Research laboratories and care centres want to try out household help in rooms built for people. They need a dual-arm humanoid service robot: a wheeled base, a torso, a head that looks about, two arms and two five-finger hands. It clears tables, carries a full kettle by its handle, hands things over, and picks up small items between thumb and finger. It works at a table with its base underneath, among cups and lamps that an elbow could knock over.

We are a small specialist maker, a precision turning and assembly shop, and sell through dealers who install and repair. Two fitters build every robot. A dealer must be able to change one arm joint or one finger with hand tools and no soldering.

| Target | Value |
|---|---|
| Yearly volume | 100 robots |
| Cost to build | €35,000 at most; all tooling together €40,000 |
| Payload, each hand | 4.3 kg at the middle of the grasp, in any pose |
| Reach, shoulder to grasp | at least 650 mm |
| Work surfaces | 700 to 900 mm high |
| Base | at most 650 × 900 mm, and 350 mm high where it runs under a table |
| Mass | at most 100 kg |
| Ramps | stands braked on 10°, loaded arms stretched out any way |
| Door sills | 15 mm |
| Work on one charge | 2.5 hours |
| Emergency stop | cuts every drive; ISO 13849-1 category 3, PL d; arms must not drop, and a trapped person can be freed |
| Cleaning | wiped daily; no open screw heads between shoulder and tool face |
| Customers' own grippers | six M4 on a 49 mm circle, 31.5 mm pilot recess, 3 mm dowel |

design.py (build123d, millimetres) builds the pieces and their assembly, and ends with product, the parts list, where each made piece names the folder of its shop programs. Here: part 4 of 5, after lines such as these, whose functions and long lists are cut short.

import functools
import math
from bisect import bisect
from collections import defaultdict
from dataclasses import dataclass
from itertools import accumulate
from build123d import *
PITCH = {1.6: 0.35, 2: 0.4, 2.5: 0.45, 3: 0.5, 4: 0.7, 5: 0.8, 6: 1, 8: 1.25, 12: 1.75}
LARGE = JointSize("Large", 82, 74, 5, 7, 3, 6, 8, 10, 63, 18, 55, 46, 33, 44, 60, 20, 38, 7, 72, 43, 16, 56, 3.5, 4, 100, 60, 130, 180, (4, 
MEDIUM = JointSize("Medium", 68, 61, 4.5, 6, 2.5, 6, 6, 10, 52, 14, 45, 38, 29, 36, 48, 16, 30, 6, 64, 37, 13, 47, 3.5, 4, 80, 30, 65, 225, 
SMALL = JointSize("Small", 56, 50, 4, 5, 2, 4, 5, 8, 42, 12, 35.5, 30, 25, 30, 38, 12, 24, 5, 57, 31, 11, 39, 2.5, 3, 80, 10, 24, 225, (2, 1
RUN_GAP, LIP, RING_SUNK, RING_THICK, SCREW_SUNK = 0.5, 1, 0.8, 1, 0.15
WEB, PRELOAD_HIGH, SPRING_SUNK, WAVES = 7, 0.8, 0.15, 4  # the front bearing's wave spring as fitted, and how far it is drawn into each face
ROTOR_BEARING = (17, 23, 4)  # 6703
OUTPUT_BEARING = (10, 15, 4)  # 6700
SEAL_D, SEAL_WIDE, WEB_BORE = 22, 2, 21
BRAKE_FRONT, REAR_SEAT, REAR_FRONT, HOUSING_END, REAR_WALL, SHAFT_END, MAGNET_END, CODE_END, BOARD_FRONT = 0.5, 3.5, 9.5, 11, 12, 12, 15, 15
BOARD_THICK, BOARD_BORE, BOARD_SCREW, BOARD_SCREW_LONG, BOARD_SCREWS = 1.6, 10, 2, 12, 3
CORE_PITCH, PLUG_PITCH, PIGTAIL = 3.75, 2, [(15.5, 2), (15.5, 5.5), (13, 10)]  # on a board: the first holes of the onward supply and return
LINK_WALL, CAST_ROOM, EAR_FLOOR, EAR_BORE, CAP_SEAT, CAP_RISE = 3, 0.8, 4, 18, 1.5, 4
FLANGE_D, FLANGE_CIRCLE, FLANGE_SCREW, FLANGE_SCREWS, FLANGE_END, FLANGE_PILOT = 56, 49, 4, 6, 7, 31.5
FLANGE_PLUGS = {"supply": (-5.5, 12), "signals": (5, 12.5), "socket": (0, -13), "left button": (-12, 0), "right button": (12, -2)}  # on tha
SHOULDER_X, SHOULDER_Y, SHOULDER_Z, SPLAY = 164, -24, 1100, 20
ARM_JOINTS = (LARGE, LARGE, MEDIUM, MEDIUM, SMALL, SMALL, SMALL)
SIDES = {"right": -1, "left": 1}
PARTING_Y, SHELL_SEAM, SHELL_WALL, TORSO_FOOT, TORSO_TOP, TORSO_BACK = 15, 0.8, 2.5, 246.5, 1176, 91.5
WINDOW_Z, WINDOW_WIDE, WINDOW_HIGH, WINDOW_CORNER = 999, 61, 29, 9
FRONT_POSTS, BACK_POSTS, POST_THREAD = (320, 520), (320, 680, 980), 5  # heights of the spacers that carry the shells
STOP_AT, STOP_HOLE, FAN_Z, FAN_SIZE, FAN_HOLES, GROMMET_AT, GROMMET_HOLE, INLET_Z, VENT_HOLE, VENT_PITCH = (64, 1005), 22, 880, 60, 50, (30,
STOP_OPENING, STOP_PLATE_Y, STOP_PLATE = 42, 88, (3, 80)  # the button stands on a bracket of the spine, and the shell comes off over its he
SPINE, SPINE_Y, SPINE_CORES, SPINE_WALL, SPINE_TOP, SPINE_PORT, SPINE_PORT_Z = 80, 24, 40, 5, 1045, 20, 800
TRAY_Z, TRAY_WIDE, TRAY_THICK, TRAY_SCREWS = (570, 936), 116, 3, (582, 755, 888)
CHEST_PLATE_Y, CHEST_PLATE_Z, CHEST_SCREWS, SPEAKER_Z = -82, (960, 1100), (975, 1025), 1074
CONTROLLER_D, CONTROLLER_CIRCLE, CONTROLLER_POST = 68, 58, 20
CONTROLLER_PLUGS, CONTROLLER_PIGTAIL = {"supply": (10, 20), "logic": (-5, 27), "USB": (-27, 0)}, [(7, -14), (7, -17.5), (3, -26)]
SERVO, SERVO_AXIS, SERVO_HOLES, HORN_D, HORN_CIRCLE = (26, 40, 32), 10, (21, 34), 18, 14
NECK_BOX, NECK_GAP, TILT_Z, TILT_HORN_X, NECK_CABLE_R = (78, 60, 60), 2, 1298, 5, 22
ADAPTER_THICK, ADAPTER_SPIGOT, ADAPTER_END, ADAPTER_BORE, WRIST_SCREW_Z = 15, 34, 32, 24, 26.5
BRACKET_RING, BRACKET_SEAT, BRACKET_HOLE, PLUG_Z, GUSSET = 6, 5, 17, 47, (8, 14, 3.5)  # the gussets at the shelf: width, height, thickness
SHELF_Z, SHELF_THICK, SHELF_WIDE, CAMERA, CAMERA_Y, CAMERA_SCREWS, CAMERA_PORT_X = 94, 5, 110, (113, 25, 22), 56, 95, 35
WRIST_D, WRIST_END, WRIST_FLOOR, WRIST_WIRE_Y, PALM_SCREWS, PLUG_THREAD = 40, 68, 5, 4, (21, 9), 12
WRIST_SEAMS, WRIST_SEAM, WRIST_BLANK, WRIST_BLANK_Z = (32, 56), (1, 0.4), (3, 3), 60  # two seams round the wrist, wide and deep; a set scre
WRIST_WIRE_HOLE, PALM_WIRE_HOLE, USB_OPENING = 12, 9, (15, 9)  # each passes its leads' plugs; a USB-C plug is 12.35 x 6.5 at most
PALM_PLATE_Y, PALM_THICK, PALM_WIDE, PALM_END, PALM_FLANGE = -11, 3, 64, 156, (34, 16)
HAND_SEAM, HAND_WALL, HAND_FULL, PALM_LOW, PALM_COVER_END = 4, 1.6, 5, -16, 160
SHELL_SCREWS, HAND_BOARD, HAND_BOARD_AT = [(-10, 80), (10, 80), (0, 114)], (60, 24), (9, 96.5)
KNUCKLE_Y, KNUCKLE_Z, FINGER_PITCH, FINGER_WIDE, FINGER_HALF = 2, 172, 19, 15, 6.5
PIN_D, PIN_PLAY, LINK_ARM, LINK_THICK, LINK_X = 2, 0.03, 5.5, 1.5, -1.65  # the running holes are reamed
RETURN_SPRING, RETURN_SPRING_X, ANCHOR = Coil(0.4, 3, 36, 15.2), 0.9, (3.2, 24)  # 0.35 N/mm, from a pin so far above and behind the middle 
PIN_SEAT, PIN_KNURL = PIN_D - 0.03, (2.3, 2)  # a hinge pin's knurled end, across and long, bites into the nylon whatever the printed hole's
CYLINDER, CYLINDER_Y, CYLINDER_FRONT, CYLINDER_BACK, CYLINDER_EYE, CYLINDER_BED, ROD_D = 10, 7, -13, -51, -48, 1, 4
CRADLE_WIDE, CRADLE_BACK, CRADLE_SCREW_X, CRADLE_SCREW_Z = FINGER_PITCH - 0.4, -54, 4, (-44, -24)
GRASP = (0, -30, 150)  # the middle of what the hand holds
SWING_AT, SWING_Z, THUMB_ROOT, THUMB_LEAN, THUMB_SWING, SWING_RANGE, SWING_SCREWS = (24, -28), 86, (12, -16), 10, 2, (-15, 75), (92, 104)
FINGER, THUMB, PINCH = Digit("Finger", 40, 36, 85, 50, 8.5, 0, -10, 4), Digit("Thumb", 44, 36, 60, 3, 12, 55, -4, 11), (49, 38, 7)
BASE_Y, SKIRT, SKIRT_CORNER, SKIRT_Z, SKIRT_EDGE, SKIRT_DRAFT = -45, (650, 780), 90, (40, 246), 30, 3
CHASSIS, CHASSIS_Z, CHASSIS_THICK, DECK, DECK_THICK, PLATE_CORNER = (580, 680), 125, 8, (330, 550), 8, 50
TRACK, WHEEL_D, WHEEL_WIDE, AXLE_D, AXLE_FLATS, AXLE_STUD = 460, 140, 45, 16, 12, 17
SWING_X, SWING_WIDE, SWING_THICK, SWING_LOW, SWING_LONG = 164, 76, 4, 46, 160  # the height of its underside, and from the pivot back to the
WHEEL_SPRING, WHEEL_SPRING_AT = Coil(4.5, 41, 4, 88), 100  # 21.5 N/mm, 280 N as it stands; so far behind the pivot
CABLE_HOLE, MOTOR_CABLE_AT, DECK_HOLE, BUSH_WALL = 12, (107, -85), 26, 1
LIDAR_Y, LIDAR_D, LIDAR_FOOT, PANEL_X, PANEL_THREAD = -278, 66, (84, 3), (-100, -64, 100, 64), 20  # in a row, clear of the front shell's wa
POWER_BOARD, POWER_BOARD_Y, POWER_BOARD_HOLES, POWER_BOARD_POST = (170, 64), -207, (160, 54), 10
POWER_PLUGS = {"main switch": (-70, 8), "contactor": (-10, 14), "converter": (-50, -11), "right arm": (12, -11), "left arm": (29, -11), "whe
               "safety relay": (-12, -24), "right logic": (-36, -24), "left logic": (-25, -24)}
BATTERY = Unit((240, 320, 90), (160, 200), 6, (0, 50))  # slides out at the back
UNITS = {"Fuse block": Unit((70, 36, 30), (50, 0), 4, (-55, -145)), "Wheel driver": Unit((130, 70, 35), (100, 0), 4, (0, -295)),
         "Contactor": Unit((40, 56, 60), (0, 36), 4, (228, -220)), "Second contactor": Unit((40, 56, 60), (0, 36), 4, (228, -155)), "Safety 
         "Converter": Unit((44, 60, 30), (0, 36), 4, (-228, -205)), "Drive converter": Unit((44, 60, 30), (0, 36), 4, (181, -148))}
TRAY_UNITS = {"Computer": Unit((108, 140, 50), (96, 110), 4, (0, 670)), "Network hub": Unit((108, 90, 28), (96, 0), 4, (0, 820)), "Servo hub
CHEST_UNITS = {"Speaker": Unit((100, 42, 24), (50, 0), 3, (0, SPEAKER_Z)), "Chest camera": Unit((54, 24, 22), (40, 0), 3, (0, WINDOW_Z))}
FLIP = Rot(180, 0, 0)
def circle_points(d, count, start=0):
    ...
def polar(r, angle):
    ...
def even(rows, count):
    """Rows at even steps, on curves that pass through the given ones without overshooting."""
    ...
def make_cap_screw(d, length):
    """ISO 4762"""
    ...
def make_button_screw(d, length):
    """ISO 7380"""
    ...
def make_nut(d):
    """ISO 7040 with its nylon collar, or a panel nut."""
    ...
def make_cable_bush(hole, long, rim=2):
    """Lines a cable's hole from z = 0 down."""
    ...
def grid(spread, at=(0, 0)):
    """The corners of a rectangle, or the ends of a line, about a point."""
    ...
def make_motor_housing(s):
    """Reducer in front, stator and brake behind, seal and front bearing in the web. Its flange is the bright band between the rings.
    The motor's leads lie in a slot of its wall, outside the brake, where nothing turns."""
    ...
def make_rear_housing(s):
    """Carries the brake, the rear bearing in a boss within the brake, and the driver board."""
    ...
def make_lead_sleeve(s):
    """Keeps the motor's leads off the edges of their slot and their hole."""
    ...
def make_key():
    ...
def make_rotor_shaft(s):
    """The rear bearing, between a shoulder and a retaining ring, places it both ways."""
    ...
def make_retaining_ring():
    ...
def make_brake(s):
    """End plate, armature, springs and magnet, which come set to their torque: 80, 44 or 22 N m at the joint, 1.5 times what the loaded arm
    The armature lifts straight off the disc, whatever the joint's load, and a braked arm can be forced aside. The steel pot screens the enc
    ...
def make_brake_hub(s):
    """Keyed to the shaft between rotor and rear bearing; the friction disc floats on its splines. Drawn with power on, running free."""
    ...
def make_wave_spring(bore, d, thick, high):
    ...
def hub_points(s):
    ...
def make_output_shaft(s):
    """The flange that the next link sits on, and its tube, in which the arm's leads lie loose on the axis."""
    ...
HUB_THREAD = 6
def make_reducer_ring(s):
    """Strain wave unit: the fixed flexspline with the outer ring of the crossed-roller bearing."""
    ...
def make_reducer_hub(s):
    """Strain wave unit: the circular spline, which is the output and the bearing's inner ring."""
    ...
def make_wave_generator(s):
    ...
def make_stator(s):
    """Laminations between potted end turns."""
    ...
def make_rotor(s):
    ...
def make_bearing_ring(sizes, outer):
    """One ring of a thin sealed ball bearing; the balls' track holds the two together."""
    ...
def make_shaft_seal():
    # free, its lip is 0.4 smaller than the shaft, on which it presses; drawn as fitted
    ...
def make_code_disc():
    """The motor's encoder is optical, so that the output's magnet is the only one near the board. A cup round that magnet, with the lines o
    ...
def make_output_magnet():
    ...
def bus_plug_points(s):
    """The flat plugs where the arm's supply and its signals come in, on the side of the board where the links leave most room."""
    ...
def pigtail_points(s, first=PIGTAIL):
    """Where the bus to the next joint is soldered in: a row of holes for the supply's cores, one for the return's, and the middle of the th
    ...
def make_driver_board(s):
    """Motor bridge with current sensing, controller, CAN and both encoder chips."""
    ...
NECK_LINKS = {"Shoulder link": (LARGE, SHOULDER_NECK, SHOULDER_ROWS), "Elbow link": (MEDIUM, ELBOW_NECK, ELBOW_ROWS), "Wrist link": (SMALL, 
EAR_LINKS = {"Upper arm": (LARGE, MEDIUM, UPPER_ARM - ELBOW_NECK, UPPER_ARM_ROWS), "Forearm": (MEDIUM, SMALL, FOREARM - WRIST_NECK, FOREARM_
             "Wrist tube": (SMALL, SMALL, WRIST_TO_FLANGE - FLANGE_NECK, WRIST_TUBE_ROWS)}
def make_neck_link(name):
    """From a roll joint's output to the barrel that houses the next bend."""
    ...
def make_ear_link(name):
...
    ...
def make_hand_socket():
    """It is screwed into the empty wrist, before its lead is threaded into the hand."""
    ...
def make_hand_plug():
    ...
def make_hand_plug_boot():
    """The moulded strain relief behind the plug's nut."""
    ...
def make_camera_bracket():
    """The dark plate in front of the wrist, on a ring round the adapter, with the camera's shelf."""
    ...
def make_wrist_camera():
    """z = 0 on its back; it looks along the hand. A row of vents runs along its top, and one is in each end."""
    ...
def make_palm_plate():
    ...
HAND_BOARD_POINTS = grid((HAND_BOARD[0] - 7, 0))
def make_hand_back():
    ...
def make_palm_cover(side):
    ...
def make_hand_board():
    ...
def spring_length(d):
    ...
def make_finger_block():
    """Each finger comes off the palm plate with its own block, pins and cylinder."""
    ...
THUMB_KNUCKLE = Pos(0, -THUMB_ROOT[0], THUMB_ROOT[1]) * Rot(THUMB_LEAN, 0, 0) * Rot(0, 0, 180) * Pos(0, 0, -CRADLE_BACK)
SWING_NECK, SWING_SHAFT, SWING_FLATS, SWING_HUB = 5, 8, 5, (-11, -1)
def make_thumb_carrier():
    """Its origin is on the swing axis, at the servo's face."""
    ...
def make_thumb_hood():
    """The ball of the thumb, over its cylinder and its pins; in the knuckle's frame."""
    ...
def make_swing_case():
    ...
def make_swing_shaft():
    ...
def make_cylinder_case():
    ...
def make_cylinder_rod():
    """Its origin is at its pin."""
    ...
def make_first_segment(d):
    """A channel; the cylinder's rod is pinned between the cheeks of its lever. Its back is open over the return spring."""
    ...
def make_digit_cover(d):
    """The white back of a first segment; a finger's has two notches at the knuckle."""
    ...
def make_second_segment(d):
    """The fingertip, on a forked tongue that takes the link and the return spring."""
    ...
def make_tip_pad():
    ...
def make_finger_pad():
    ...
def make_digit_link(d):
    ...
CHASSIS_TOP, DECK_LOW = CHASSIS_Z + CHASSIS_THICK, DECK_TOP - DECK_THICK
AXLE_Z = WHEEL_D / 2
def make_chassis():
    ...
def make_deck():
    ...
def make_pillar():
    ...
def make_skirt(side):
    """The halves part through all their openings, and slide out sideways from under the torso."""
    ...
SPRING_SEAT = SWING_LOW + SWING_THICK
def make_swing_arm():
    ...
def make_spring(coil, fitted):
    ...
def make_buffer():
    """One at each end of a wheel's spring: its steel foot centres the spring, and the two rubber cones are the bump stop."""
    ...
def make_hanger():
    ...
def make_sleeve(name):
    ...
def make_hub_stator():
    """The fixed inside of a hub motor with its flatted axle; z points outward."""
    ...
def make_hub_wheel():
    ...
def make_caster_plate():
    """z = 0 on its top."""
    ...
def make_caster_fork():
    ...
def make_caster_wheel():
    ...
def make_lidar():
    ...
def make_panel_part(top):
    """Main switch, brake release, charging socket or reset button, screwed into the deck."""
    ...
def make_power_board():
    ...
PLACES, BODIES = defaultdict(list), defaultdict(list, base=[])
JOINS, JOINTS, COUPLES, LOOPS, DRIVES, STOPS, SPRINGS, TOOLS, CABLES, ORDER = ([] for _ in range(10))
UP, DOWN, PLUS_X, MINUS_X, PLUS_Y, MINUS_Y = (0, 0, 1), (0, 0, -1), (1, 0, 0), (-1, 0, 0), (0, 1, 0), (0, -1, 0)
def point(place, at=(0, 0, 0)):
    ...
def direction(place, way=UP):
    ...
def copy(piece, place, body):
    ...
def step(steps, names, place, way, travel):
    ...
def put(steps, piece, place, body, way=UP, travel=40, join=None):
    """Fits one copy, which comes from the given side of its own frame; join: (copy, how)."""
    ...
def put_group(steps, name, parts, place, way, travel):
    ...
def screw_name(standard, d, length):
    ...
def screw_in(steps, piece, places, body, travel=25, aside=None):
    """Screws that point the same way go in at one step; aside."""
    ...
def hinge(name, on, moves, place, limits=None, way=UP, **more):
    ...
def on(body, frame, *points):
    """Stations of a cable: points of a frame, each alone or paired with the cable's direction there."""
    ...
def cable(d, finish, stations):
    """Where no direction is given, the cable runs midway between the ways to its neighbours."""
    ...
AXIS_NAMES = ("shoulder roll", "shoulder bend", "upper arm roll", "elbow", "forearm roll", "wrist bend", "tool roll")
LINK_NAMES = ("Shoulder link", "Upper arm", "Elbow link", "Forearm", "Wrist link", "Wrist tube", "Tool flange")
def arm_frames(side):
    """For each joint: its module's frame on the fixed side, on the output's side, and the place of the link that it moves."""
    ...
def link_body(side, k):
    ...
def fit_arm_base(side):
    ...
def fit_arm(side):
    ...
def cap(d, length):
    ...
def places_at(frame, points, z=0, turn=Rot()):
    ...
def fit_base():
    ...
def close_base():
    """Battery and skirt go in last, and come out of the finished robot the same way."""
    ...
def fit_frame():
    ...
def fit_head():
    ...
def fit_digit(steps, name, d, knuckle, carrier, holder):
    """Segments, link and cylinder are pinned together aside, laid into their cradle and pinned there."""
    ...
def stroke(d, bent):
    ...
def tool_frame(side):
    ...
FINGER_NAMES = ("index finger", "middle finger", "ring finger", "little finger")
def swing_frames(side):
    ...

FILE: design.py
def fit_hand(side):
    tool, body, k, parts, back = tool_frame(side), link_body(side, 6), -SIDES[side], [], []
    palm, thumb, (case, swing), outboard = tool * Location(PALM), f"{side} thumb carrier", swing_frames(side), direction(tool, (-120 * k, 0, 0))
    put(ORDER, "Wrist adapter", tool, body)
    screw_in(ORDER, cap(FLANGE_SCREW, 20), places_at(tool, ADAPTER_POINTS, ADAPTER_THICK), body, 40, outboard)
    put(ORDER, "Camera bracket", tool, body)
    screw_in(ORDER, cap(FLANGE_SCREW, 25), places_at(tool, BRACKET_POINTS, ADAPTER_THICK + BRACKET_SEAT), body, 40, outboard)

    wrist = put(parts, "Hand wrist", tool, body)
    put(parts, "Hand socket", tool * PLUG_PLACE, body, travel=15)
    screw_in(parts, screw_name("Set", *WRIST_BLANK), [tool * place * Pos(0, 0, -SCREW_SUNK) for place in WRIST_BLANKS], body, 10)
    plate = put(parts, "Palm plate", palm * Pos(0, 0, PALM_PLATE_Y), body, PLUS_Y)
    put(parts, "Palm bush", palm * Pos(0, HAND_BOARD_AT[1], PALM_PLATE_Y + PALM_THICK), body, travel=10, join=(plate, "glue"))
    put(parts, "Wrist bush", tool * Pos(0, WRIST_WIRE_Y, WRIST_END - WRIST_FLOOR) * FLIP, body, travel=60, join=(wrist, "glue"))
    screw_in(parts, cap(3, 8), places_at(tool, PALM_POINTS, WRIST_END - WRIST_FLOOR, FLIP), body, 60)
    for name, x in zip(FINGER_NAMES, FINGER_XS[::-k]):
        whole, knuckle = [], tool * Pos(x, KNUCKLE_Y, KNUCKLE_Z)
        fit_digit(whole, f"{side} {name}", FINGER, knuckle, body, put(whole, "Finger block", knuckle, body))
        put_group(parts, f"{side} whole {name}", whole, tool, UP, 60)
        screw_in(parts, "Tapping screw 2.9x9.5", places_at(palm, block_screws(x), PALM_PLATE_Y, FLIP), body)
    put(parts, f"{side.title()} palm cover", tool, body, MINUS_Y, 25)
    step(parts, servo := [copy("Swing case", case, body), copy("Swing shaft", swing, thumb)], tool, MINUS_Y, 20)
    screw_in(parts, cap(2, 6), places_at(palm, [(-k * SWING_AT[0], z) for z in SWING_SCREWS], PALM_PLATE_Y + PALM_THICK), body)
    whole = []
    carrier = put(whole, "Thumb carrier", swing, thumb)
    fit_digit(whole, f"{side} thumb", THUMB, swing * THUMB_KNUCKLE, thumb, carrier)
    put_group(parts, f"{side} whole thumb", whole, tool, DOWN, 12)
    screw_in(parts, cap(2, 6), [swing * Pos(0, 0, SWING_HUB[0]) * FLIP], thumb, 10)
    put(parts, "Thumb hood", swing * THUMB_KNUCKLE, thumb, PLUS_Y, 25, (carrier, "glue"))

    put(back, "Hand back", tool, body)  # it goes on last, when all leads are plugged into its board
    board = palm * Pos(0, HAND_BOARD_AT[1], HAND_BOARD_AT[0]) * FLIP
    put(back, "Hand board", board, body)
    screw_in(back, "Tapping screw 2.2x6.5", places_at(board, HAND_BOARD_POINTS, BOARD_THICK), body)
    put_group(parts, f"{side} hand back", back, tool, PLUS_Y, 40)
    screw_in(parts, "Tapping screw 2.2x13", places_at(palm, SHELL_SCREWS, PALM_LOW + 2, FLIP), body, 16)
    hinge(f"{side} thumb swing", body, thumb, swing, [end - THUMB_SWING for end in SWING_RANGE], (0, 0, k))
    DRIVES.append({"joint": f"{side} thumb swing", "by": servo, "rated": 0.5, "peak": 1, "speed": 120, "brake": True})  # no brake: its worm locks itself

    put_group(ORDER, f"{side} hand", parts, tool, UP, 30)
    screw_in(ORDER, screw_name("Sunk", 3, 8), [tool * place * Pos(0, 0, -SCREW_SUNK) for place in WRIST_SCREWS], body, 10)
    step(ORDER, [copy(piece, tool * PLUG_PLACE, body) for piece in ("Hand plug", "Hand plug boot")], tool * PLUG_PLACE, UP, 40)
    camera = tool * Pos(0, CAMERA_Y, SHELF_Z + SHELF_THICK)
    put(ORDER, "Wrist camera", camera, body, travel=15)
    screw_in(ORDER, screw_name("Button", 4, 10), places_at(camera, grid((CAMERA_SCREWS, 0)), -SHELF_THICK, FLIP), body)
    # 5 kg for the bare arm, less 0.7 of hand and camera. With the hand hanging, that is carried for good; held level it asks 15 N m of the wrist,
    # between its rated and its peak torque, so the controller allows it for seconds only, and 2.5 kg for good.
    TOOLS.append({"on": plate, "at": point(tool, GRASP), "payload_kg": 4.3})


def fit_shells():
    front, rear, back = [], [], Location(BACK)
    shell = put(front, "Front shell", Pos(), "base")
    put(front, "Chest window", on_chest(0, WINDOW_Z) * Pos(0, 0, -SHELL_WALL), "base", DOWN, 20, (shell, "glue"))
    for place in seam_places():
        put(front, "Seam tab", place * Pos(0, 0, -SHELL_WALL), "base", DOWN, 15, (shell, "glue"))
    put_group(ORDER, "front", front, Pos(), MINUS_Y, 140)
    screw_in(ORDER, screw_name("Button", 6, 10), top_screw_places(), "base")
    screw_in(ORDER, screw_name("Button", POST_THREAD, 10), post_places(True), "base")
    shell = put(rear, "Back shell", Pos(), "base")
    put(rear, "Fan", back * Pos(0, FAN_Z, -SHELL_WALL) * FLIP, "base")
    screw_in(rear, screw_name("Button", 4, 12), places_at(back, grid((FAN_HOLES, FAN_HOLES), (0, FAN_Z))), "base")
    for place in places_at(back, grid((2 * GROMMET_AT[0], 0), (0, GROMMET_AT[1]))):
        put(rear, "Grommet", place, "base", travel=10, join=(shell, "snap"))
    put_group(ORDER, "back", rear, Pos(), PLUS_Y, 90)
    screw_in(ORDER, screw_name("Button", POST_THREAD, 10), post_places(False), "base")
    screw_in(ORDER, "Tapping screw 2.9x9.5", seam_screw_places(), "base")


WHEELS = []
fit_base()
fit_frame()
fit_head()
for each in SIDES:
    fit_arm_base(each)
fit_shells()
for each in SIDES:
    fit_arm(each)
    fit_hand(each)
close_base()


# ---------------------------------------------------------------- cables
POWER, SIGNAL, SHEATH = "#b3261e plastic", "#2456a8 plastic", "black rubber"
# An arm's bus runs loose from each board to the next: for supply and for return a core of 0.5 mm2 (AWG 20, FEP) to each contact of the next plug, and a thin cable of logic supply and CAN.
CORE_D, BUS_SIGNAL_D, CORES_IN_BORE, CORE_LANE = 1.4, 1.8, 2, 1.5  # in a shaft the cores lie at that radius round the thin cable
NECK_LOOP, EAR_LOOP, BASE_LOOP, FLANGE_LOOP = {LARGE: 13, MEDIUM: 10, SMALL: 7.5}, {LARGE: 24, MEDIUM: 19, SMALL: 15}, (29, 44, 54), (9, 17)  # radii of the slack; heights
PLUG_MOUTH, BUS_ARCH = 4, 8
HOOD_LEAD = [(0, THUMB.low - 8, CRADLE_BACK - 5), ((0, THUMB.low, CRADLE_BACK - 4), PLUS_Y), ((0, CYLINDER_Y, CYLINDER_BACK), UP)]  # the thumb's lead comes up under its hood
NECK_SLACK = {"servo": [(-10, -17, -56), (-26, -17, -44), (-20, -24, -28)], "camera": [(10, -11, -51), (25, 8, -30), (31, -1, -2)]}  # from the tilt axis: bows in the neck box, for all of pan and tilt
OUTSIDE_D = 5
# each outside cable: its loop in the tool's frame, and its hanging length from the shoulder to the back
# A bight behind the wrist, and another by the elbow link, pay out what the whole bend of each asks
WRIST_LOOPS = {"right": ([(-15, 98, 28), (-47, 91, -16), (-93, 8, -89), (-87, -35, -122), (-55, -54, -129)],
                         [(42, 61, 39), (27, 59, -1), (-10, 40, -42), (-50, 7, -97), (-49, -13, -111), (-36, -74, -101), (-37, -82, -49), (-25, -59, -39), (-7, -45, -62)]),
               "left": ([(26, 95, 31), (85, 70, -6), (118, -7, -61), (103, -32, -99), (67, -29, -109), (31, -29, -88), (19, -44, -79)],
                        [(58, 44, 53), (79, 0, -4), (73, -33, -61), (55, -27, -86), (32, -23, -80), (20, -25, -3), (-7, -43, -5), (4, -58, -68)])}
HANGING_RUNS = {"right": ([(-320, -60, 1110), (-309, -50, 1031), (-288, -20, 952), (-252, 20, 889), (-186, 80, 837)], [(-300, -4, 1105), (-270, 4, 1022), (-245, 15, 954), (-216, 50, 877), (-180, 142, 814), (-120, 180, 780)]),
                "left": ([(213, -122, 1110), (207, -115, 1033), (210, -70, 961), (187, -10, 894), (143, 70, 828)], [(217, -127, 1108), (212, -121, 1033), (227, -70, 945), (237, -20, 870), (214, 40, 824), (155, 100, 795)])}
# where the pair lies on a link: the link, the place along it, the angle from its y axis and the distance from its axis
TIED_RUNS = {"right": [(4, 80, 185, 37), (3, 106, 186, 34), (3, 52, 188, 38), (2, 32, 177, 35), (2, 52, 185, 20), (2, 63, 270, 11), (2, 67, 350, 39), (2, 66, 0, 79), (2, 84, 20, 93), (2, 102, 40, 61),
                       (1, 126, 75, 39), (1, 98, 90, 40), (1, 66, 110, 39), (1, 40, 120, 47)],
             "left": [(3, 112, 220, 35), (3, 92, 215, 34), (3, 66, 200, 62), (3, 73, 189, 148), (2, 86, 177, 159), (2, 104, 195, 68), (1, 122, 200, 39), (1, 62, 200, 38)]}
TIES = {1: (126, 34), 3: (96, 28)}  # cable ties: the link, the place along it and its radius there
# ties round the pair alone: which of its stations along the arm and down from the shoulder, and the tail's points from there
PAIR_TIES = {"right": {4: [], 13: [(-22, -3, 0)]}, "left": {8: [(-6, -10, 12), (-10, -14, 24)]}}
COUPLER_D, COUPLER_AT = 11, {"right": slice(2, 4), "left": slice(0)}  # the right camera's cable is lengthened by a plug and socket in line


def board_frame(s, mouth):
    return mouth * Pos(0, 0, s.stator_back - BOARD_FRONT - BOARD_THICK) * Rot(0, 180, 0)


def neck_slack(link, out, along):
    """Two turns in the neck, then over the edge of the next board."""
    s, length, rows = NECK_LINKS[link]
    middle = {round(x): (low + high) / 2 for x, half, low, high, n in even(rows, rows[-1][0] + 1)}
    start, end = rows[4][0] + 2, s.body_d / 2 + 9
    turns = [(start + (end - start) * n / 8, *polar(NECK_LOOP[s] + out, 90 * n)) for n in range(9)]
    over = BOARD_FRONT + BOARD_THICK - s.stator_back - s.mouth + 2.4
    return [(x + along, y, middle[round(x)] + z) for x, y, z in turns] + [((s.body_d / 2 - 1, out, over + along), (-3, 0, 1))]


def ear_slack(link, out, along):
    """One flat turn under the ear's cap, then down the tube."""
    s = EAR_LINKS[link][0]
    level, r = (s.mouth + s.output + s.spigot + EAR_FLOOR + s.ear - LINK_WALL) / 2 + 0.5 + along, EAR_LOOP[s]
    turn = [(*polar(share * r + out, 450 - 90 * n), level) for n, share in enumerate((0.5, 0.75, 0.9, 1, 1))]
    return turn + [((s.d / 2 + 2, r / 4 + out, level - 2.5), (4, -1, -1))]


def bus_leads(fed, holes, plugs):
    """Each lead of the bus that feeds a joint: size, finish, its hole, its place in a shaft, its lane in a loop (outward, along the axis), and its contact."""
    (x, y), (u, v) = plugs
    for k, finish, row in ((-1, POWER, holes), (1, SHEATH, holes[len(holes) // 2:])):
        for n in range(fed.contacts):
            lane = k * (BUS_SIGNAL_D + CORE_LANE * (n // 2)), CORE_LANE * (n % 2 - 0.5)
            yield CORE_D, finish, row[n], polar(CORES_IN_BORE, k * 45 * (n + 0.5)), lane, (x + k * PLUG_PITCH * (n + 0.5), y - PLUG_MOUTH, 2)
    yield BUS_SIGNAL_D, SIGNAL, holes[-1], (0, 0), (0, 0), (u, v - PLUG_MOUTH, 2)


def wire_arm_inside(side):
    """Each bus is soldered into its own module's board and threaded through the output shaft before its two plugs get their housings.
    It lies loose on the axis, where it twists over its whole length; its slack lets the next module be plugged in outside its link."""
    frames, (r, low, high) = arm_frames(side), BASE_LOOP
    boards = [board_frame(s, mouth) for s, (mouth, out, place) in zip(ARM_JOINTS, frames)] + [frames[-1][2] * FLANGE_BOARD * Pos(0, 0, BOARD_THICK)]
    inlets = [(s, bus_plug_points(s)) for s in ARM_JOINTS] + [(SMALL, (FLANGE_PLUGS["supply"], FLANGE_PLUGS["signals"]))]
    for d, finish, hole, _, (wide, along), contact in bus_leads(LARGE, pigtail_points(LARGE, CONTROLLER_PIGTAIL), inlets[0][1]):
        turn = [(*polar(r + wide, 60 * m), low + along + (high - low) * m / 6) for m in range(7)]
        cable(d, finish, on("base", arm_foot(side), ((*hole, CONTROLLER_POST + BOARD_THICK), UP), *turn) + on("base", boards[0], contact))
    for k, (s, (mouth, out, place), link, (fed, plugs)) in enumerate(zip(ARM_JOINTS, frames, LINK_NAMES, inlets[1:])):
        body = link_body(side, k)
        for d, finish, (x, y), (u, v), lane, contact in bus_leads(fed, pigtail_points(s), plugs):
            run = on(link_body(side, k - 1), boards[k], ((x, y, 0), UP), (((x + u) / 2, (y + v) / 2, min(math.dist((x, y), (u, v)) / 2, BUS_ARCH)), (u - x, v - y, 0)), ((u, v, 0), DOWN))
            run += on(body, mouth, ((-u, v, s.output + s.spigot), UP))
            if link == LINK_NAMES[-1]:
                run += on(body, place, *[(*polar(FLANGE_LOOP[0] + lane[0], 90 * m), FLANGE_LOOP[1] + m) for m in range(4)])
            else:
                run += on(body, place, *(neck_slack if link in NECK_LINKS else ear_slack)(link, *lane))
            cable(d, finish, run + on(body, boards[k + 1], contact))


def wire_tool_flange(side):
    body, place = link_body(side, 6), arm_frames(side)[6][2]
    ends = zip(("right button", "left button", "socket"), PORT_PLACES["button"][0] + PORT_PLACES["socket"][0], (12, 12, 9))
    for name, port, long in ends:
        x, y = FLANGE_PLUGS[name]
        cable(1.2, SIGNAL, on(body, place * port, ((0, 0, -long), DOWN)) + on(body, place * FLANGE_BOARD, ((x, y, BOARD_THICK + 2), DOWN)))


def on_link(side, k, x, angle, r):
    return on(link_body(side, k), arm_frames(side)[k][2], (x, *circle_points(2 * r, 1, angle)[0]))


TRAY_PLUG_Y = SPINE_Y - SPINE / 2 - TRAY_THICK - 14


def hub_side(u, k, up, way=1):
    """A socket in the side of a box on the tray; the cable leaves it, or comes to it."""
    return (k * u.size[0] / 2, TRAY_PLUG_Y, u.at[1] + up), (k * way, 0, 0)


def wire_arm_outside(side):
    """The hand's cable and the camera's loop out at the wrist, are tied along the arm, and hang from the shoulder to the back."""
    tool, hand, k, hub, servo_hub = tool_frame(side), link_body(side, 6), SIDES[side], TRAY_UNITS["Network hub"], TRAY_UNITS["Servo hub"]
    starts = ((0, WRIST_D / 2 + 34, PLUG_Z), PLUS_Y), ((CAMERA_PORT_X, CAMERA_Y, SHELF_Z + SHELF_THICK), DOWN)
    lanes = []
    for lane, start, loop, hanging in zip((1, -1), starts, WRIST_LOOPS[side], HANGING_RUNS[side]):
        apart, z = lane * OUTSIDE_D * 0.55, GROMMET_AT[1] + lane * OUTSIDE_D * 0.55
        run = on(hand, tool, start, *loop[:2]) + on(link_body(side, 5), tool, *loop[2:4]) + on(link_body(side, 4), tool, *loop[4:])
        lanes.append([station for link, x, angle, r in TIED_RUNS[side] for station in on_link(side, link, x, angle + math.degrees(apart / r), r)] + on("base", Pos(), *hanging))
        inside = [(k * 72, 24, z + 30), (k * 76, -14, servo_hub.at[1] - 30), hub_side(servo_hub, k, -6, -1)] if lane > 0 else [(k * 72, 20, z + 8), hub_side(hub, k, z + 20 - hub.at[1], -1)]
        cable(OUTSIDE_D, SHEATH, run + lanes[-1] + on("base", Pos(), (k * 70, TORSO_BACK + 32, z), ((k * GROMMET_AT[0], TORSO_BACK - 1, z), MINUS_Y), (k * 48, 66, z), *inside))
    if coupler := lanes[1][COUPLER_AT[side]]:
        cable(COUPLER_D, SHEATH, coupler)
    for n, tail in PAIR_TIES[side].items():
        before, middle, after = ((lanes[0][m][1] + lanes[1][m][1]) / 2 for m in (n - 1, n, n + 1))
        body, across = lanes[0][n][0], Plane(middle, z_dir=(middle - before).normalized() + (after - middle).normalized())
        cable(1.5, "white plastic", on(body, Location(across), *[(*polar(OUTSIDE_D + 1.2, 45 * m), 0) for m in range(9)]))
        if tail:
            cable(1.5, "white plastic", on(body, Pos(middle), tuple(Vector(tail[0]).normalized() * (OUTSIDE_D + 1.2)), *tail))
    relief = Pos(k * GROMMET_AT[0], TORSO_BACK - 8, GROMMET_AT[1]) * Rot(90, 0, 0)  # a tie inside the grommet takes a pull off the plugs
    cable(2.5, "white plastic", on("base", relief, *[(0.6 * x, y, 0) for x, y in circle_points(2 * OUTSIDE_D + 3, 8) + [(OUTSIDE_D + 1.5, 0)]]))
    for link, (x, r) in TIES.items():
        over = min((row for row in TIED_RUNS[side] if row[0] == link), key=lambda row: abs(row[1] - x))[2]
        cable(1.5, "white plastic", [station for n in range(9) for station in on_link(side, link, x, over + 45 * n, r + (7.5 if n % 8 == 0 else 1.2))])


def wire_hand(side):
    tool, hand, board = tool_frame(side), link_body(side, 6), HAND_BOARD_AT[0] - BOARD_THICK - 5
    cable(3, SIGNAL, on(hand, tool, ((0, WRIST_D / 2 - 7, PLUG_Z), MINUS_Y), ((0, WRIST_WIRE_Y, WRIST_END - WRIST_FLOOR), UP), ((0, WRIST_WIRE_Y, WRIST_END + 6), UP), (0, board, HAND_BOARD_AT[1] - 8)))
    for x in FINGER_XS:
        cable(1.5, SIGNAL, on(hand, tool, (0.6 * x, board, HAND_BOARD_AT[1] + 9), ((x, KNUCKLE_Y + CYLINDER_Y, KNUCKLE_Z + CYLINDER_BACK), UP)))
    case, swing = swing_frames(side)
    through = on(hand, tool, (-2 * SIDES[side], board, HAND_BOARD_AT[1] + 6), ((0, PALM_PLATE_Y, HAND_BOARD_AT[1]), MINUS_Y), ((0, PALM_LOW - 2, HAND_BOARD_AT[1]), MINUS_Y))
    cable(1.5, SHEATH, through + on(hand, case, (6 * SIDES[side], 0, 12)))
    cable(1.5, SHEATH, through + on(hand, tool, (0, PALM_LOW - 8, SWING_Z - 8)) + on(f"{side} thumb carrier", swing * THUMB_KNUCKLE, *HOOD_LEAD))


def spine_lane(x, y, top):
    """From the gap over the battery up the spine's channel."""
    return [((x / 4, SPINE_Y + y / 4, DECK_LOW + 6), UP), ((x, SPINE_Y + y, DECK_TOP + 70), UP), ((x, SPINE_Y + y, top), UP)]


def spine_port(k, y, z):
    return (k * (SPINE / 2 - 2), SPINE_Y + y, SPINE_PORT_Z + z), (k, 0, 0)


def reverse(points):
    return [(p[0], tuple(-v for v in p[1])) if len(p) == 2 else p for p in points[::-1]]

def wire_body():
    def run(d, finish, *points):
        cable(d, finish, on("base", Pos(), *points))

    def face(piece, side, along=0, up=15):
        """A terminal on a box of the base: on its top, or on the side that looks that way."""
        u = UNITS.get(piece, BATTERY)
        x, y = (at + k * size / 2 for at, k, size in zip(u.at, side, u.size))
        return (x + along * (not side[0]), y + along * bool(side[0]), CHASSIS_TOP + (u.size[2] if side == UP else up)), side

    board, gap, front = CHASSIS_TOP + POWER_BOARD_POST + 14, DECK_LOW - 7, BATTERY.at[1] - BATTERY.size[1] / 2
    plug = lambda name, aside=0: ((POWER_PLUGS[name][0] + aside, POWER_BOARD_Y + POWER_PLUGS[name][1], board), UP)
    panel = lambda k, x: ((PANEL_X[k] + x, LIDAR_Y, DECK_TOP - 36), DOWN)
    into = lambda station: reverse([station])[0]
    computer, hub, servo_hub = TRAY_UNITS.values()
    over_battery = lambda x, end: [(x, front - 55, gap - 35), ((x, front - 5, gap), PLUS_Y), ((end, SPINE_Y - 28, gap), PLUS_Y)]
    above = lambda x, y, up: (x, y, CHASSIS_TOP + up)
    run(8, POWER, face("Battery", MINUS_Y, -80, 65), into(face("Fuse block", UP, -25)))
    run(8, POWER, face("Fuse block", UP, 0), above(-85, POWER_BOARD_Y, 55), into(panel(0, -4)))
    run(8, POWER, panel(0, 4), above(-84, POWER_BOARD_Y - 30, 50), into(plug("main switch")))
    run(5, POWER, panel(2, 0), above(85, POWER_BOARD_Y, 62), above(40, front - 35, 27), into(face("Fuse block", PLUS_X)))
    run(2.5, POWER, face("Fuse block", UP, 25), above(-48, POWER_BOARD_Y, 64), into(panel(1, -3)))
    run(2.5, POWER, panel(1, 3), into(face("Wheel driver", UP, -47)))
    run(6, POWER, plug("contactor", -3.6), above(60, POWER_BOARD_Y - 8, 60), into(face("Contactor", MINUS_X, -15, 48)))
    run(6, POWER, face("Contactor", MINUS_X, 12, 48), above(188, -188, 48), into(face("Second contactor", MINUS_X, -12, 48)))
    run(6, POWER, plug("contactor", 3.6), above(60, POWER_BOARD_Y + 15, 62), above(140, -132, 56), into(face("Second contactor", MINUS_X, 15, 48)))
    run(3, POWER, plug("safety relay"), above(70, POWER_BOARD_Y - 38, 42), into(face("Safety relay", MINUS_X, 35, 16)))
    for finish, k in ((POWER, -1), (SIGNAL, 1)):
        run(1.6, finish, panel(3, 3 * k), above(78 + 2 * k, LIDAR_Y - 10 + 2 * k, 46), into(face("Safety relay", UP, -30 - 3 * k)))
    run(4, SIGNAL, face("Safety relay", PLUS_Y, 25, 12), into(face("Contactor", MINUS_X, -10, 12)))
    run(4, SIGNAL, face("Safety relay", PLUS_Y, 12, 12), above(168, -215, 30), above(180, -170, 38), into(face("Second contactor", MINUS_X, 0, 38)))
    run(4, POWER, plug("converter"), above(-95, POWER_BOARD_Y - 16, 42), into(face("Converter", PLUS_X, -18)))
    run(4, POWER, plug("drive converter"), above(95, POWER_BOARD_Y + 20, 42), into(face("Drive converter", MINUS_X, -24)))
    run(6, POWER, plug("wheels"), above(72, POWER_BOARD_Y - 34, 52), above(96, POWER_BOARD_Y - 58, 32), into(face("Wheel driver", PLUS_X, 20)))
    for side, k in SIDES.items():
        x, y = k * MOTOR_CABLE_AT[0], BASE_Y + MOTOR_CABLE_AT[1]
        run_out = on("base", Pos(), face("Wheel driver", (k, 0, 0), -10, 10), (above(x, y - 110, 8), PLUS_Y), (above(x, y - 30, 22), PLUS_Y),
                     ((x, y, CHASSIS_TOP), DOWN), ((x, y, CHASSIS_Z), DOWN), (k * 78, BASE_Y - 30, AXLE_Z + 6))
        cable(6, SHEATH, run_out + on(f"{side} swing arm", Pos(), ((k * (SWING_X - SWING_WIDE / 2 - AXLE_STUD), BASE_Y, AXLE_Z), (k, 0, 0))))
        block = lambda x, y: [((x, SPINE_Y + y, SPINE_TOP), UP), ((x, SPINE_Y + y, SHOULDER_Z - 22), UP)]

        def foot(at, name, high):
            """Out of the shoulder block, through the middle of the controller, and down into one of its plugs."""
            x, y = CONTROLLER_PLUGS[name]
            return on("base", arm_foot(side), ((*at, 12 - FOOT_BORE_DEEP), UP), ((*at, CONTROLLER_POST + 2), UP), ((x + at[0]) / 2, (y + at[1]) / 2, CONTROLLER_POST + high + 13), ((x, y, CONTROLLER_POST + high), DOWN))

        supply = [plug(f"{side} arm"), *over_battery(22 * k, 4 * k), *spine_lane(20 * k, 0, SPINE_PORT_Z - 120), ((4 * k, SPINE_Y + 4, SPINE_PORT_Z), UP), *block(4 * k, 4)]
        cable(7, POWER, on("base", Pos(), *supply) + foot((0, -3), "supply", 14))
        logic = [plug(f"{side} logic"), *over_battery(15 * k, 10 * k), *spine_lane(29 * k, 4, SPINE_PORT_Z - 120), ((8 * k, SPINE_Y + 8, SPINE_PORT_Z), UP), *block(7 * k, 9)]
        cable(2, POWER, on("base", Pos(), *logic) + foot((2, 4), "logic", 8))
        data = [hub_side(hub, k, 10), (k * 72, 0, hub.at[1]), *reverse([spine_port(k, -2, 4)]), ((10 * k, SPINE_Y - 2, SPINE_PORT_Z + 40), UP), *block(3 * k, -2)]
        cable(3, SIGNAL, on("base", Pos(), *data) + foot((-4, 3), "USB", 6))
    run(5, POWER, face("Converter", UP), (-190, -120, gap - 12), ((-95, -10, gap), (1, 1, 0)), ((-30, SPINE_Y + 4, gap), PLUS_X), *spine_lane(-4, -26, 600), (-5, SPINE_Y - 6, 700), (-20, SPINE_Y - 4, SPINE_PORT_Z - 30), spine_port(-1, -3, -3),
        (-76, 0, SPINE_PORT_Z - 10), hub_side(hub, -1, -36, -1))
    run(5, POWER, face("Drive converter", UP), (165, -105, gap - 12), ((95, -10, gap), (-1, 1, 0)), ((30, SPINE_Y + 4, gap), MINUS_X), *spine_lane(3, 22, 600), (6, SPINE_Y + 5, 700), (20, SPINE_Y, SPINE_PORT_Z - 30), spine_port(1, 0, 0),
        (66, 14, SPINE_PORT_Z + 30), (80, -10, servo_hub.at[1] - 20), hub_side(servo_hub, 1, 7, -1))
    run(3, SIGNAL, face("Wheel driver", UP, 24), above(26, POWER_BOARD_Y - 45, 60), *over_battery(28, 10), *spine_lane(4, -28, 600), (6, SPINE_Y - 6, 700), (20, SPINE_Y - 4, SPINE_PORT_Z - 30), spine_port(1, -4, -3),
        (68, 0, SPINE_PORT_Z - 25), hub_side(computer, 1, 55, -1))
    run(3.5, SIGNAL, ((0, LIDAR_Y, DECK_TOP), DOWN), ((0, LIDAR_Y, DECK_LOW), DOWN), ((-22, LIDAR_Y + 40, gap - 4), PLUS_Y), ((-29, front - 5, gap), PLUS_Y), ((-9, SPINE_Y - 28, gap), PLUS_Y), *spine_lane(0, -8, 600), (18, SPINE_Y + 3, SPINE_PORT_Z - 30), spine_port(1, 4, -3),
        (76, 0, SPINE_PORT_Z - 10), hub_side(hub, 1, -36, -1))
    for k in (-1, 1):  # each channel of the stop button has a sheathed pair of its own
        run(3, SHEATH, face("Safety relay", UP, 10 * k), (130 + 5 * k, -215, gap - 15), *over_battery(58 + 6 * k, 0)[1:2], ((34, SPINE_Y - 8 + 2 * k, gap), (-2, 1, 0)), *spine_lane(3 * k, 30, 600),
            (-18, SPINE_Y + 4 + 1.6 * k, SPINE_PORT_Z - 30), spine_port(-1, 4 + 1.6 * k, -1), (-64, 30 + 2 * k, SPINE_PORT_Z + 50), (6 * k - STOP_AT[0], 28, STOP_AT[1] - 30), ((6 * k - STOP_AT[0], STOP_PLATE_Y - 42, STOP_AT[1]), PLUS_Y))
    top = hub.at[1] + hub.size[1] / 2
    for low, high, d in ((computer, hub, 5), (hub, servo_hub, 3)):
        run(d, SIGNAL, (0, TRAY_PLUG_Y, low.at[1] + low.size[1] / 2), (0, TRAY_PLUG_Y, high.at[1] - high.size[1] / 2))
    for finish, z in ((POWER, 0), (SIGNAL, 1.6)):
        run(1.4, finish, hub_side(hub, -1, 35 + z), (-68, 20, FAN_Z - 10 + z), ((-FAN_SIZE / 2, TORSO_BACK - 10, FAN_Z + z), PLUS_X))
    for x, u in zip((-46, 56), (CHEST_UNITS["Chest camera"], CHEST_UNITS["Speaker"])):
        run(3, SIGNAL, ((x / 2, TRAY_PLUG_Y, top), UP), (0.7 * x, TRAY_PLUG_Y - 23, top + 36), (1.1 * x, CHEST_PLATE_Y + 12, CHEST_PLATE_Z[0] - 10), (1.12 * x, CHEST_PLATE_Y, u.at[1] - 20), (math.copysign(u.size[0] / 2, x), CHEST_PLATE_Y - 6, u.at[1]))
    neck = lambda k, *start: on("base", Pos(), *start, (k * 74, 5, hub.at[1] + 12), *reverse([spine_port(k, 3, 4)]), ((12 * k, SPINE_Y + 5, SPINE_PORT_Z + 50), UP),
                                ((2 * k, SPINE_Y + 11, SPINE_TOP), UP), ((2 * k, SPINE_Y + 11, BLOCK_TOP), UP))
    cable(3, SHEATH, neck(-1, hub_side(servo_hub, -1, 7), (-82, -16, servo_hub.at[1] - 20)) + on("base", PAN, ((-2, 20, -SERVO[2]), UP)))
    slot = lambda x: on("neck", Pos(0, PARTING_Y, BOX_FLOOR), ((x, -NECK_CABLE_R, -NECK_GAP - DECK_WALL - 2), UP), ((x, -NECK_CABLE_R, DECK_WALL + 2), UP))
    cable(3, SHEATH, on("base", PAN, ((-1.8, -SERVO_AXIS, -SERVO[2] + 8), MINUS_Y)) + slot(-1.8) + on("neck", TILT, *NECK_SLACK["servo"], ((-10, -SERVO[0] / 2, -22), PLUS_Y)))
    cable(3.5, SHEATH, neck(1, hub_side(hub, 1, 25)) + on("base", PAN, ((4, 2, -SERVO[2] - 12), (0, -4, 1))) + slot(1.9) + on("neck", TILT, *NECK_SLACK["camera"]) + on("head", HEAD_PLACE * Location(HEAD_PLATE), (-36, -6, 22), ((-38, 0, 0), DOWN)))


wire_body()
for each in SIDES:
    wire_arm_inside(each)
    wire_tool_flange(each)
    wire_arm_outside(each)
    wire_hand(each)


REACH = {"right": (-25, -20, 5, -85, 35, 185, 55), "left": (25, 25, -5, -80, -25, 185, -55)}
OFFER = {"right": (-20, -5, 20, -65, 35, 175, 45), "left": (20, 15, -25, -60, -25, 175, -40)}


def arms_at(pose):
    return {f"{side} {name}": angle for side in SIDES for name, angle in zip(AXIS_NAMES, pose[side])}


def hands_at(finger, thumb, swing):
    """Degrees of bend at the knuckles, and of the thumb's swing."""
    digits = [(name, FINGER, finger) for name in FINGER_NAMES] + [("thumb", THUMB, thumb)]
    rods = {f"{side} {name}": stroke(d, bent) for side in SIDES for name, d, bent in digits}
    return {**rods, **{f"{side} thumb swing": swing - THUMB_SWING for side in SIDES}}


SHOW = [{"move": {"roll": 300, "neck pan": -25, "neck tilt": 15, **arms_at(REACH), **hands_at(2, 2, 50)}, "seconds": 2.2},
        {"move": {**arms_at(REACH), **hands_at(48, 18, -10)}, "seconds": 0.9},
        {"move": {"neck pan": 30, "neck tilt": -15, **arms_at(OFFER), **hands_at(48, 18, -10)}, "seconds": 1.4},
        {"move": {**arms_at(OFFER), **hands_at(10, 5, 30)}, "seconds": 0.7},
        {"move": {**arms_at(OFFER), **hands_at(*PINCH)}, "seconds": 0.8}]

# ---------------------------------------------------------------- the product
CAST, BAR, SHEET, NYLON = "aluminium A356", "aluminium 6061-T6", "aluminium 5052-H32", "PA12"
WHITE, BLACK, GREY, BRIGHT = "#f4f5f8 paint", "#15161c plastic", "#33364a plastic", "aluminium"


def copies(piece, shape):
    return [place * shape for place in PLACES[piece]]


def made(folder, material, finish, **more):
    return {"folder": folder, "material": material, "finish": finish, **more}


def bought(name, finish, grams, **more):
    return {"bought": name, "finish": finish, "grams": grams, **more}


def thread(d, start, end, male=False, pitch=None):
    return {"male": male, "d": d, "pitch": pitch or PITCH[d], "from": list(start), "to": list(end)}


def hub_threads(s):
    return [thread(s.screw, (x, y, s.output), (x, y, s.output - HUB_THREAD)) for x, y in hub_points(s)]


def reducer_part(s, k, **more):
    return bought(f"strain wave reducer {s.gear_d} mm {s.ratio}:1 with crossed-roller output bearing", "steel", s.grams[k], **more)


def motor_part(s, k, finish):
    return bought(f"frameless servo motor {s.stator_d} mm 24 V {s.rated / s.ratio / 0.75:.2f} N m", finish, s.grams[k])


def wave_spring(sizes, grams):
    return bought(f"wave spring washer {sizes}", "blackened steel", grams, material="spring steel", flexible=True)


def brake_part(s, k, **more):
    return bought(f"spring-applied power-off friction brake {s.brake[0]}x9 24 V {s.brake[1]} N m, 12 W for 0.2 s to lift and 1.5 W to hold", "blackened steel", s.grams[k], **more)


def dowel(d, length):
    return bought(f"hardened dowel pin ISO 8734 {d}x{length}", "steel", round(0.0062 * d * d * length, 2), material="bearing steel 100Cr6")


def hinge_pin(length):
    name = f"hardened hinge pin for plastics {PIN_D}x{length}, one end knurled {PIN_KNURL[0]}x{PIN_KNURL[1]}"
    return bought(name, "steel", round(0.0062 * PIN_D ** 2 * length, 2), material="stainless steel 420")


def spacer(d, length):
    threads = [thread(d, (0, 0, 0), (0, 0, -1.6 * d), True), thread(d, (0, 0, length), (0, 0, length - 2.4 * d))]
    return bought(f"hexagon spacer M{d}x{length}, male-female", "brass", round(0.018 * d * d * length, 1), material="brass", threads=threads)


def holes_from(d, points, z0, z1):
    return [thread(d, (x, y, z0), (x, y, z1)) for x, y in points]


def box_unit(name, finish, grams, u):
    return bought(name, finish, grams, threads=holes_from(u.screw, grid(u.holes), 0, 2.5 * u.screw))


SERVO_NAME, CYLINDER_NAME = "bus servo 12 V 1 N m with gearbox and encoder", "micro electric cylinder 12 V 100 N, stroke 14, self-locking screw"
SWING_NAME, HUB_NAME, CASTER_NAME = "micro worm servo 12 V 0.5 N m", "hub servo motor 140 mm 24 V 100 W with encoder and brake", "swivel castor 100 mm, 70 kg"
CONTACTOR_NAME, PLUG_NAME = "safety contactor 60 A with mirror contact and suppressed 24 V coil", "M12 cable plug, five poles, 4 A"


if __name__ == "__main__":
    assembly = Compound(children=[
        *copies("Arm base", make_arm_base()),  # Arm base
        *copies("Shoulder link", make_neck_link("Shoulder link")),  # Shoulder link
        *copies("Elbow link", make_neck_link("Elbow link")),  # Elbow link
        *copies("Wrist link", make_neck_link("Wrist link")),  # Wrist link
        *copies("Upper arm", make_ear_link("Upper arm")),  # Upper arm
        *copies("Forearm", make_ear_link("Forearm")),  # Forearm
        *copies("Wrist tube", make_ear_link("Wrist tube")),  # Wrist tube
        *copies("Tool flange", make_tool_flange()),  # Tool flange
        *copies("Tool socket", make_tool_socket()),  # Tool socket
        *copies("Teach button", make_teach_button()),  # Teach button
        *copies("Flange board", make_flange_board()),  # Flange board
        *copies("Large motor housing", make_motor_housing(LARGE)),  # Large motor housing
        *copies("Large rear housing", make_rear_housing(LARGE)),  # Large rear housing
        *copies("Large rotor shaft", make_rotor_shaft(LARGE)),  # Large rotor shaft
        *copies("Large output shaft", make_output_shaft(LARGE)),  # Large output shaft
        *copies("Large brake", make_brake(LARGE)),  # Large brake
        *copies("Large brake hub", make_brake_hub(LARGE)),  # Large brake hub
        *copies("Large driver board", make_driver_board(LARGE)),  # Large driver board
        *copies("Large seam ring", make_seam_ring(LARGE)),  # Large seam ring
        *copies("Large ear cap", make_ear_cap(LARGE)),  # Large ear cap
        *copies("Large reducer ring", make_reducer_ring(LARGE)),  # Large reducer ring
        *copies("Large reducer hub", make_reducer_hub(LARGE)),  # Large reducer hub
        *copies("Large wave generator", make_wave_generator(LARGE)),  # Large wave generator
        *copies("Large stator", make_stator(LARGE)),  # Large stator
        *copies("Large rotor", make_rotor(LARGE)),  # Large rotor
        *copies("Medium motor housing", make_motor_housing(MEDIUM)),  # Medium motor housing
        *copies("Medium rear housing", make_rear_housing(MEDIUM)),  # Medium rear housing
        *copies("Medium rotor shaft", make_rotor_shaft(MEDIUM)),  # Medium rotor shaft
        *copies("Medium output shaft", make_output_shaft(MEDIUM)),  # Medium output shaft
        *copies("Medium brake", make_brake(MEDIUM)),  # Medium brake
        *copies("Medium brake hub", make_brake_hub(MEDIUM)),  # Medium brake hub
        *copies("Medium driver board", make_driver_board(MEDIUM)),  # Medium driver board
        *copies("Medium seam ring", make_seam_ring(MEDIUM)),  # Medium seam ring
        *copies("Medium ear cap", make_ear_cap(MEDIUM)),  # Medium ear cap
        *copies("Medium reducer ring", make_reducer_ring(MEDIUM)),  # Medium reducer ring
        *copies("Medium reducer hub", make_reducer_hub(MEDIUM)),  # Medium reducer hub
        *copies("Medium wave generator", make_wave_generator(MEDIUM)),  # Medium wave generator
        *copies("Medium stator", make_stator(MEDIUM)),  # Medium stator
        *copies("Medium rotor", make_rotor(MEDIUM)),  # Medium rotor
        *copies("Small motor housing", make_motor_housing(SMALL)),  # Small motor housing
        *copies("Small rear housing", make_rear_housing(SMALL)),  # Small rear housing
        *copies("Small rotor shaft", make_rotor_shaft(SMALL)),  # Small rotor shaft
        *copies("Small output shaft", make_output_shaft(SMALL)),  # Small output shaft
        *copies("Small brake", make_brake(SMALL)),  # Small brake
        *copies("Small brake hub", make_brake_hub(SMALL)),  # Small brake hub
        *copies("Small driver board", make_driver_board(SMALL)),  # Small driver board
        *copies("Small seam ring", make_seam_ring(SMALL)),  # Small seam ring
        *copies("Small ear cap", make_ear_cap(SMALL)),  # Small ear cap
        *copies("Small reducer ring", make_reducer_ring(SMALL)),  # Small reducer ring
        *copies("Small reducer hub", make_reducer_hub(SMALL)),  # Small reducer hub
        *copies("Small wave generator", make_wave_generator(SMALL)),  # Small wave generator
        *copies("Small stator", make_stator(SMALL)),  # Small stator
        *copies("Small rotor", make_rotor(SMALL)),  # Small rotor
        *copies("Retaining ring", make_retaining_ring()),  # Retaining ring
        *copies("Preload spring", make_wave_spring(WEB_BORE - 0.5, ROTOR_BEARING[1] - 0.2, 0.2, PRELOAD_HIGH)),  # Preload spring
        *copies("Thick lead sleeve", make_lead_sleeve(LARGE)),  # Thick lead sleeve
        *copies("Thin lead sleeve", make_lead_sleeve(SMALL)),  # Thin lead sleeve
        *copies("Key", make_key()),  # Key
        *copies("Rotor bearing inner ring", make_bearing_ring(ROTOR_BEARING, False)),  # Rotor bearing inner ring
        *copies("Rotor bearing outer ring", make_bearing_ring(ROTOR_BEARING, True)),  # Rotor bearing outer ring
        *copies("Output bearing inner ring", make_bearing_ring(OUTPUT_BEARING, False)),  # Output bearing inner ring
        *copies("Output bearing outer ring", make_bearing_ring(OUTPUT_BEARING, True)),  # Output bearing outer ring
        *copies("Shaft seal", make_shaft_seal()),  # Shaft seal
        *copies("Code disc", make_code_disc()),  # Code disc
        *copies("Output magnet", make_output_magnet()),  # Output magnet
        *copies("Board bush", make_cable_bush(BOARD_BORE, BOARD_THICK, 1)),  # Board bush
        *copies("Chassis", make_chassis()),  # Chassis
        *copies("Deck", make_deck()),  # Deck
        *copies("Pillar", make_pillar()),  # Pillar
        *copies("Hanger", make_hanger()),  # Hanger
        *copies("Swing arm", make_swing_arm()),  # Swing arm
        *copies("Wheel spring", make_spring(WHEEL_SPRING, CHASSIS_Z - SPRING_SEAT)),  # Wheel spring
        *copies("Buffer", make_buffer()),  # Buffer
        *copies("Right skirt", make_skirt("right")),  # Right skirt
        *copies("Left skirt", make_skirt("left")),  # Left skirt
        *copies("Pivot sleeve", make_sleeve("Pivot sleeve")),  # Pivot sleeve
        *copies("Axle sleeve", make_sleeve("Axle sleeve")),  # Axle sleeve
        *copies("Plate bush", make_cable_bush(CABLE_HOLE, CHASSIS_THICK)),  # Plate bush
        *copies("Deck bush", make_cable_bush(DECK_HOLE, DECK_THICK)),  # Deck bush
        *copies("Spine bush", make_cable_bush(SPINE_PORT, SPINE_WALL)),  # Spine bush
        *copies("Wrist bush", make_cable_bush(WRIST_WIRE_HOLE, WRIST_FLOOR + PALM_THICK)),  # Wrist bush
        *copies("Palm bush", make_cable_bush(PALM_WIRE_HOLE, PALM_THICK)),  # Palm bush
        *copies("Power board", make_power_board()),  # Power board
        *copies("Hub stator", make_hub_stator()),  # Hub stator
        *copies("Hub wheel", make_hub_wheel()),  # Hub wheel
        *copies("Caster plate", make_caster_plate()),  # Caster plate
        *copies("Caster fork", make_caster_fork()),  # Caster fork
        *copies("Caster wheel", make_caster_wheel()),  # Caster wheel
        *copies("Fuse block", make_unit(UNITS["Fuse block"])),  # Fuse block
        *copies("Wheel driver", make_unit(UNITS["Wheel driver"], 10)),  # Wheel driver
        *copies("Contactor", make_unit(UNITS["Contactor"])),  # Contactor
        *copies("Second contactor", make_unit(UNITS["Second contactor"])),  # Second contactor
        *copies("Safety relay", make_unit(UNITS["Safety relay"])),  # Safety relay
        *copies("Converter", make_unit(UNITS["Converter"], 5)),  # Converter
        *copies("Drive converter", make_unit(UNITS["Drive converter"], 5)),  # Drive converter
        *copies("Battery", make_unit(BATTERY)),  # Battery
        *copies("Computer", make_unit(TRAY_UNITS["Computer"], 12)),  # Computer
        *copies("Network hub", make_unit(TRAY_UNITS["Network hub"])),  # Network hub
        *copies("Servo hub", make_unit(TRAY_UNITS["Servo hub"])),  # Servo hub
        *copies("Speaker", make_chest_unit(CHEST_UNITS["Speaker"], 2)),  # Speaker
        *copies("Chest camera", make_chest_unit(CHEST_UNITS["Chest camera"], 2)),  # Chest camera
        *copies("Lidar", make_lidar()),  # Lidar
        *copies("Main switch", make_panel_part(12)),  # Main switch
        *copies("Brake release", make_panel_part(10)),  # Brake release
        *copies("Charging socket", make_panel_part(8)),  # Charging socket
        *copies("Reset button", make_panel_part(10)),  # Reset button
        *copies("Spine", make_spine()),  # Spine
        *copies("Shoulder block", make_shoulder_block()),  # Shoulder block
        *copies("Tray", make_tray()),  # Tray
        *copies("Chest bracket", make_chest_bracket()),  # Chest bracket
        *copies("Stop bracket", make_stop_bracket()),  # Stop bracket
        *copies("Arm controller", make_arm_controller()),  # Arm controller
        *copies("Front shell", make_torso_shell(True)),  # Front shell
        *copies("Back shell", make_torso_shell(False)),  # Back shell
        *copies("Seam tab", make_seam_tab()),  # Seam tab
        *copies("Chest window", make_chest_window()),  # Chest window
        *copies("Shoulder bezel", make_shoulder_bezel()),  # Shoulder bezel
        *copies("Stop button", make_stop_button()),  # Stop button
        *copies("Stop button nut", make_nut(STOP_HOLE)),  # Stop button nut
        *copies("Fan", make_fan()),  # Fan
        *copies("Grommet", make_grommet()),  # Grommet
        *copies("Neck collar", make_neck_collar()),  # Neck collar
        *copies("Neck box", make_neck_box()),  # Neck box
        *copies("Head frame", make_head_frame()),  # Head frame
        *copies("Head front", make_head_shell(True)),  # Head front
        *copies("Head back", make_head_shell(False)),  # Head back
        *copies("Insert", make_insert()),  # Insert
        *copies("Servo case", make_servo_case()),  # Servo case
        *copies("Servo horn", make_servo_horn()),  # Servo horn
        *copies("Head camera", make_head_camera()),  # Head camera
        *copies("Wrist adapter", make_wrist_adapter()),  # Wrist adapter
        *copies("Hand wrist", make_hand_wrist()),  # Hand wrist
        *copies("Camera bracket", make_camera_bracket()),  # Camera bracket
        *copies("Wrist camera", make_wrist_camera()),  # Wrist camera
        *copies("Hand socket", make_hand_socket()),  # Hand socket
        *copies("Hand plug", make_hand_plug()),  # Hand plug
        *copies("Hand plug boot", make_hand_plug_boot()),  # Hand plug boot
        *copies("Palm plate", make_palm_plate()),  # Palm plate
        *copies("Hand back", make_hand_back()),  # Hand back
        *copies("Hand board", make_hand_board()),  # Hand board
        *copies("Right palm cover", make_palm_cover("right")),  # Right palm cover
        *copies("Left palm cover", make_palm_cover("left")),  # Left palm cover
        *copies("Finger block", make_finger_block()),  # Finger block
        *copies("Thumb carrier", make_thumb_carrier()),  # Thumb carrier
        *copies("Finger first segment", make_first_segment(FINGER)),  # Finger first segment
        *copies("Finger second segment", make_second_segment(FINGER)),  # Finger second segment
        *copies("Finger link", make_digit_link(FINGER)),  # Finger link
        *copies("Thumb first segment", make_first_segment(THUMB)),  # Thumb first segment
        *copies("Thumb second segment", make_second_segment(THUMB)),  # Thumb second segment
        *copies("Thumb link", make_digit_link(THUMB)),  # Thumb link
        *copies("Finger spring", make_spring(RETURN_SPRING, spring_length(FINGER))),  # Finger spring
        *copies("Thumb spring", make_spring(RETURN_SPRING, spring_length(THUMB))),  # Thumb spring
        *copies("Finger cover", make_digit_cover(FINGER)),  # Finger cover
        *copies("Thumb cover", make_digit_cover(THUMB)),  # Thumb cover
        *copies("Thumb hood", make_thumb_hood()),  # Thumb hood
        *copies("Tip pad", make_tip_pad()),  # Tip pad
        *copies("Finger pad", make_finger_pad()),  # Finger pad
        *copies("Cylinder case", make_cylinder_case()),  # Cylinder case
        *copies("Cylinder rod", make_cylinder_rod()),  # Cylinder rod
        *copies("Swing case", make_swing_case()),  # Swing case
        *copies("Swing shaft", make_swing_shaft()),  # Swing shaft
        *copies("Button screw M4x10", make_button_screw(4, 10)),  # Button screw M4x10
        *copies("Button screw M4x12", make_button_screw(4, 12)),  # Button screw M4x12
        *copies("Button screw M5x10", make_button_screw(5, 10)),  # Button screw M5x10
        *copies("Button screw M6x10", make_button_screw(6, 10)),  # Button screw M6x10
        *copies("Cap screw M2.5x10", make_cap_screw(2.5, 10)),  # Cap screw M2.5x10
        *copies("Cap screw M2.5x12", make_cap_screw(2.5, 12)),  # Cap screw M2.5x12
        *copies("Cap screw M2.5x8", make_cap_screw(2.5, 8)),  # Cap screw M2.5x8
        *copies("Cap screw M2x10", make_cap_screw(2, 10)),  # Cap screw M2x10
        *copies("Cap screw M2x12", make_cap_screw(2, 12)),  # Cap screw M2x12
        *copies("Cap screw M2x16", make_cap_screw(2, 16)),  # Cap screw M2x16
        *copies("Cap screw M2x5", make_cap_screw(2, 5)),  # Cap screw M2x5
        *copies("Cap screw M2x6", make_cap_screw(2, 6)),  # Cap screw M2x6
        *copies("Cap screw M2x8", make_cap_screw(2, 8)),  # Cap screw M2x8
        *copies("Cap screw M3x10", make_cap_screw(3, 10)),  # Cap screw M3x10
        *copies("Cap screw M3x12", make_cap_screw(3, 12)),  # Cap screw M3x12
        *copies("Cap screw M3x6", make_cap_screw(3, 6)),  # Cap screw M3x6
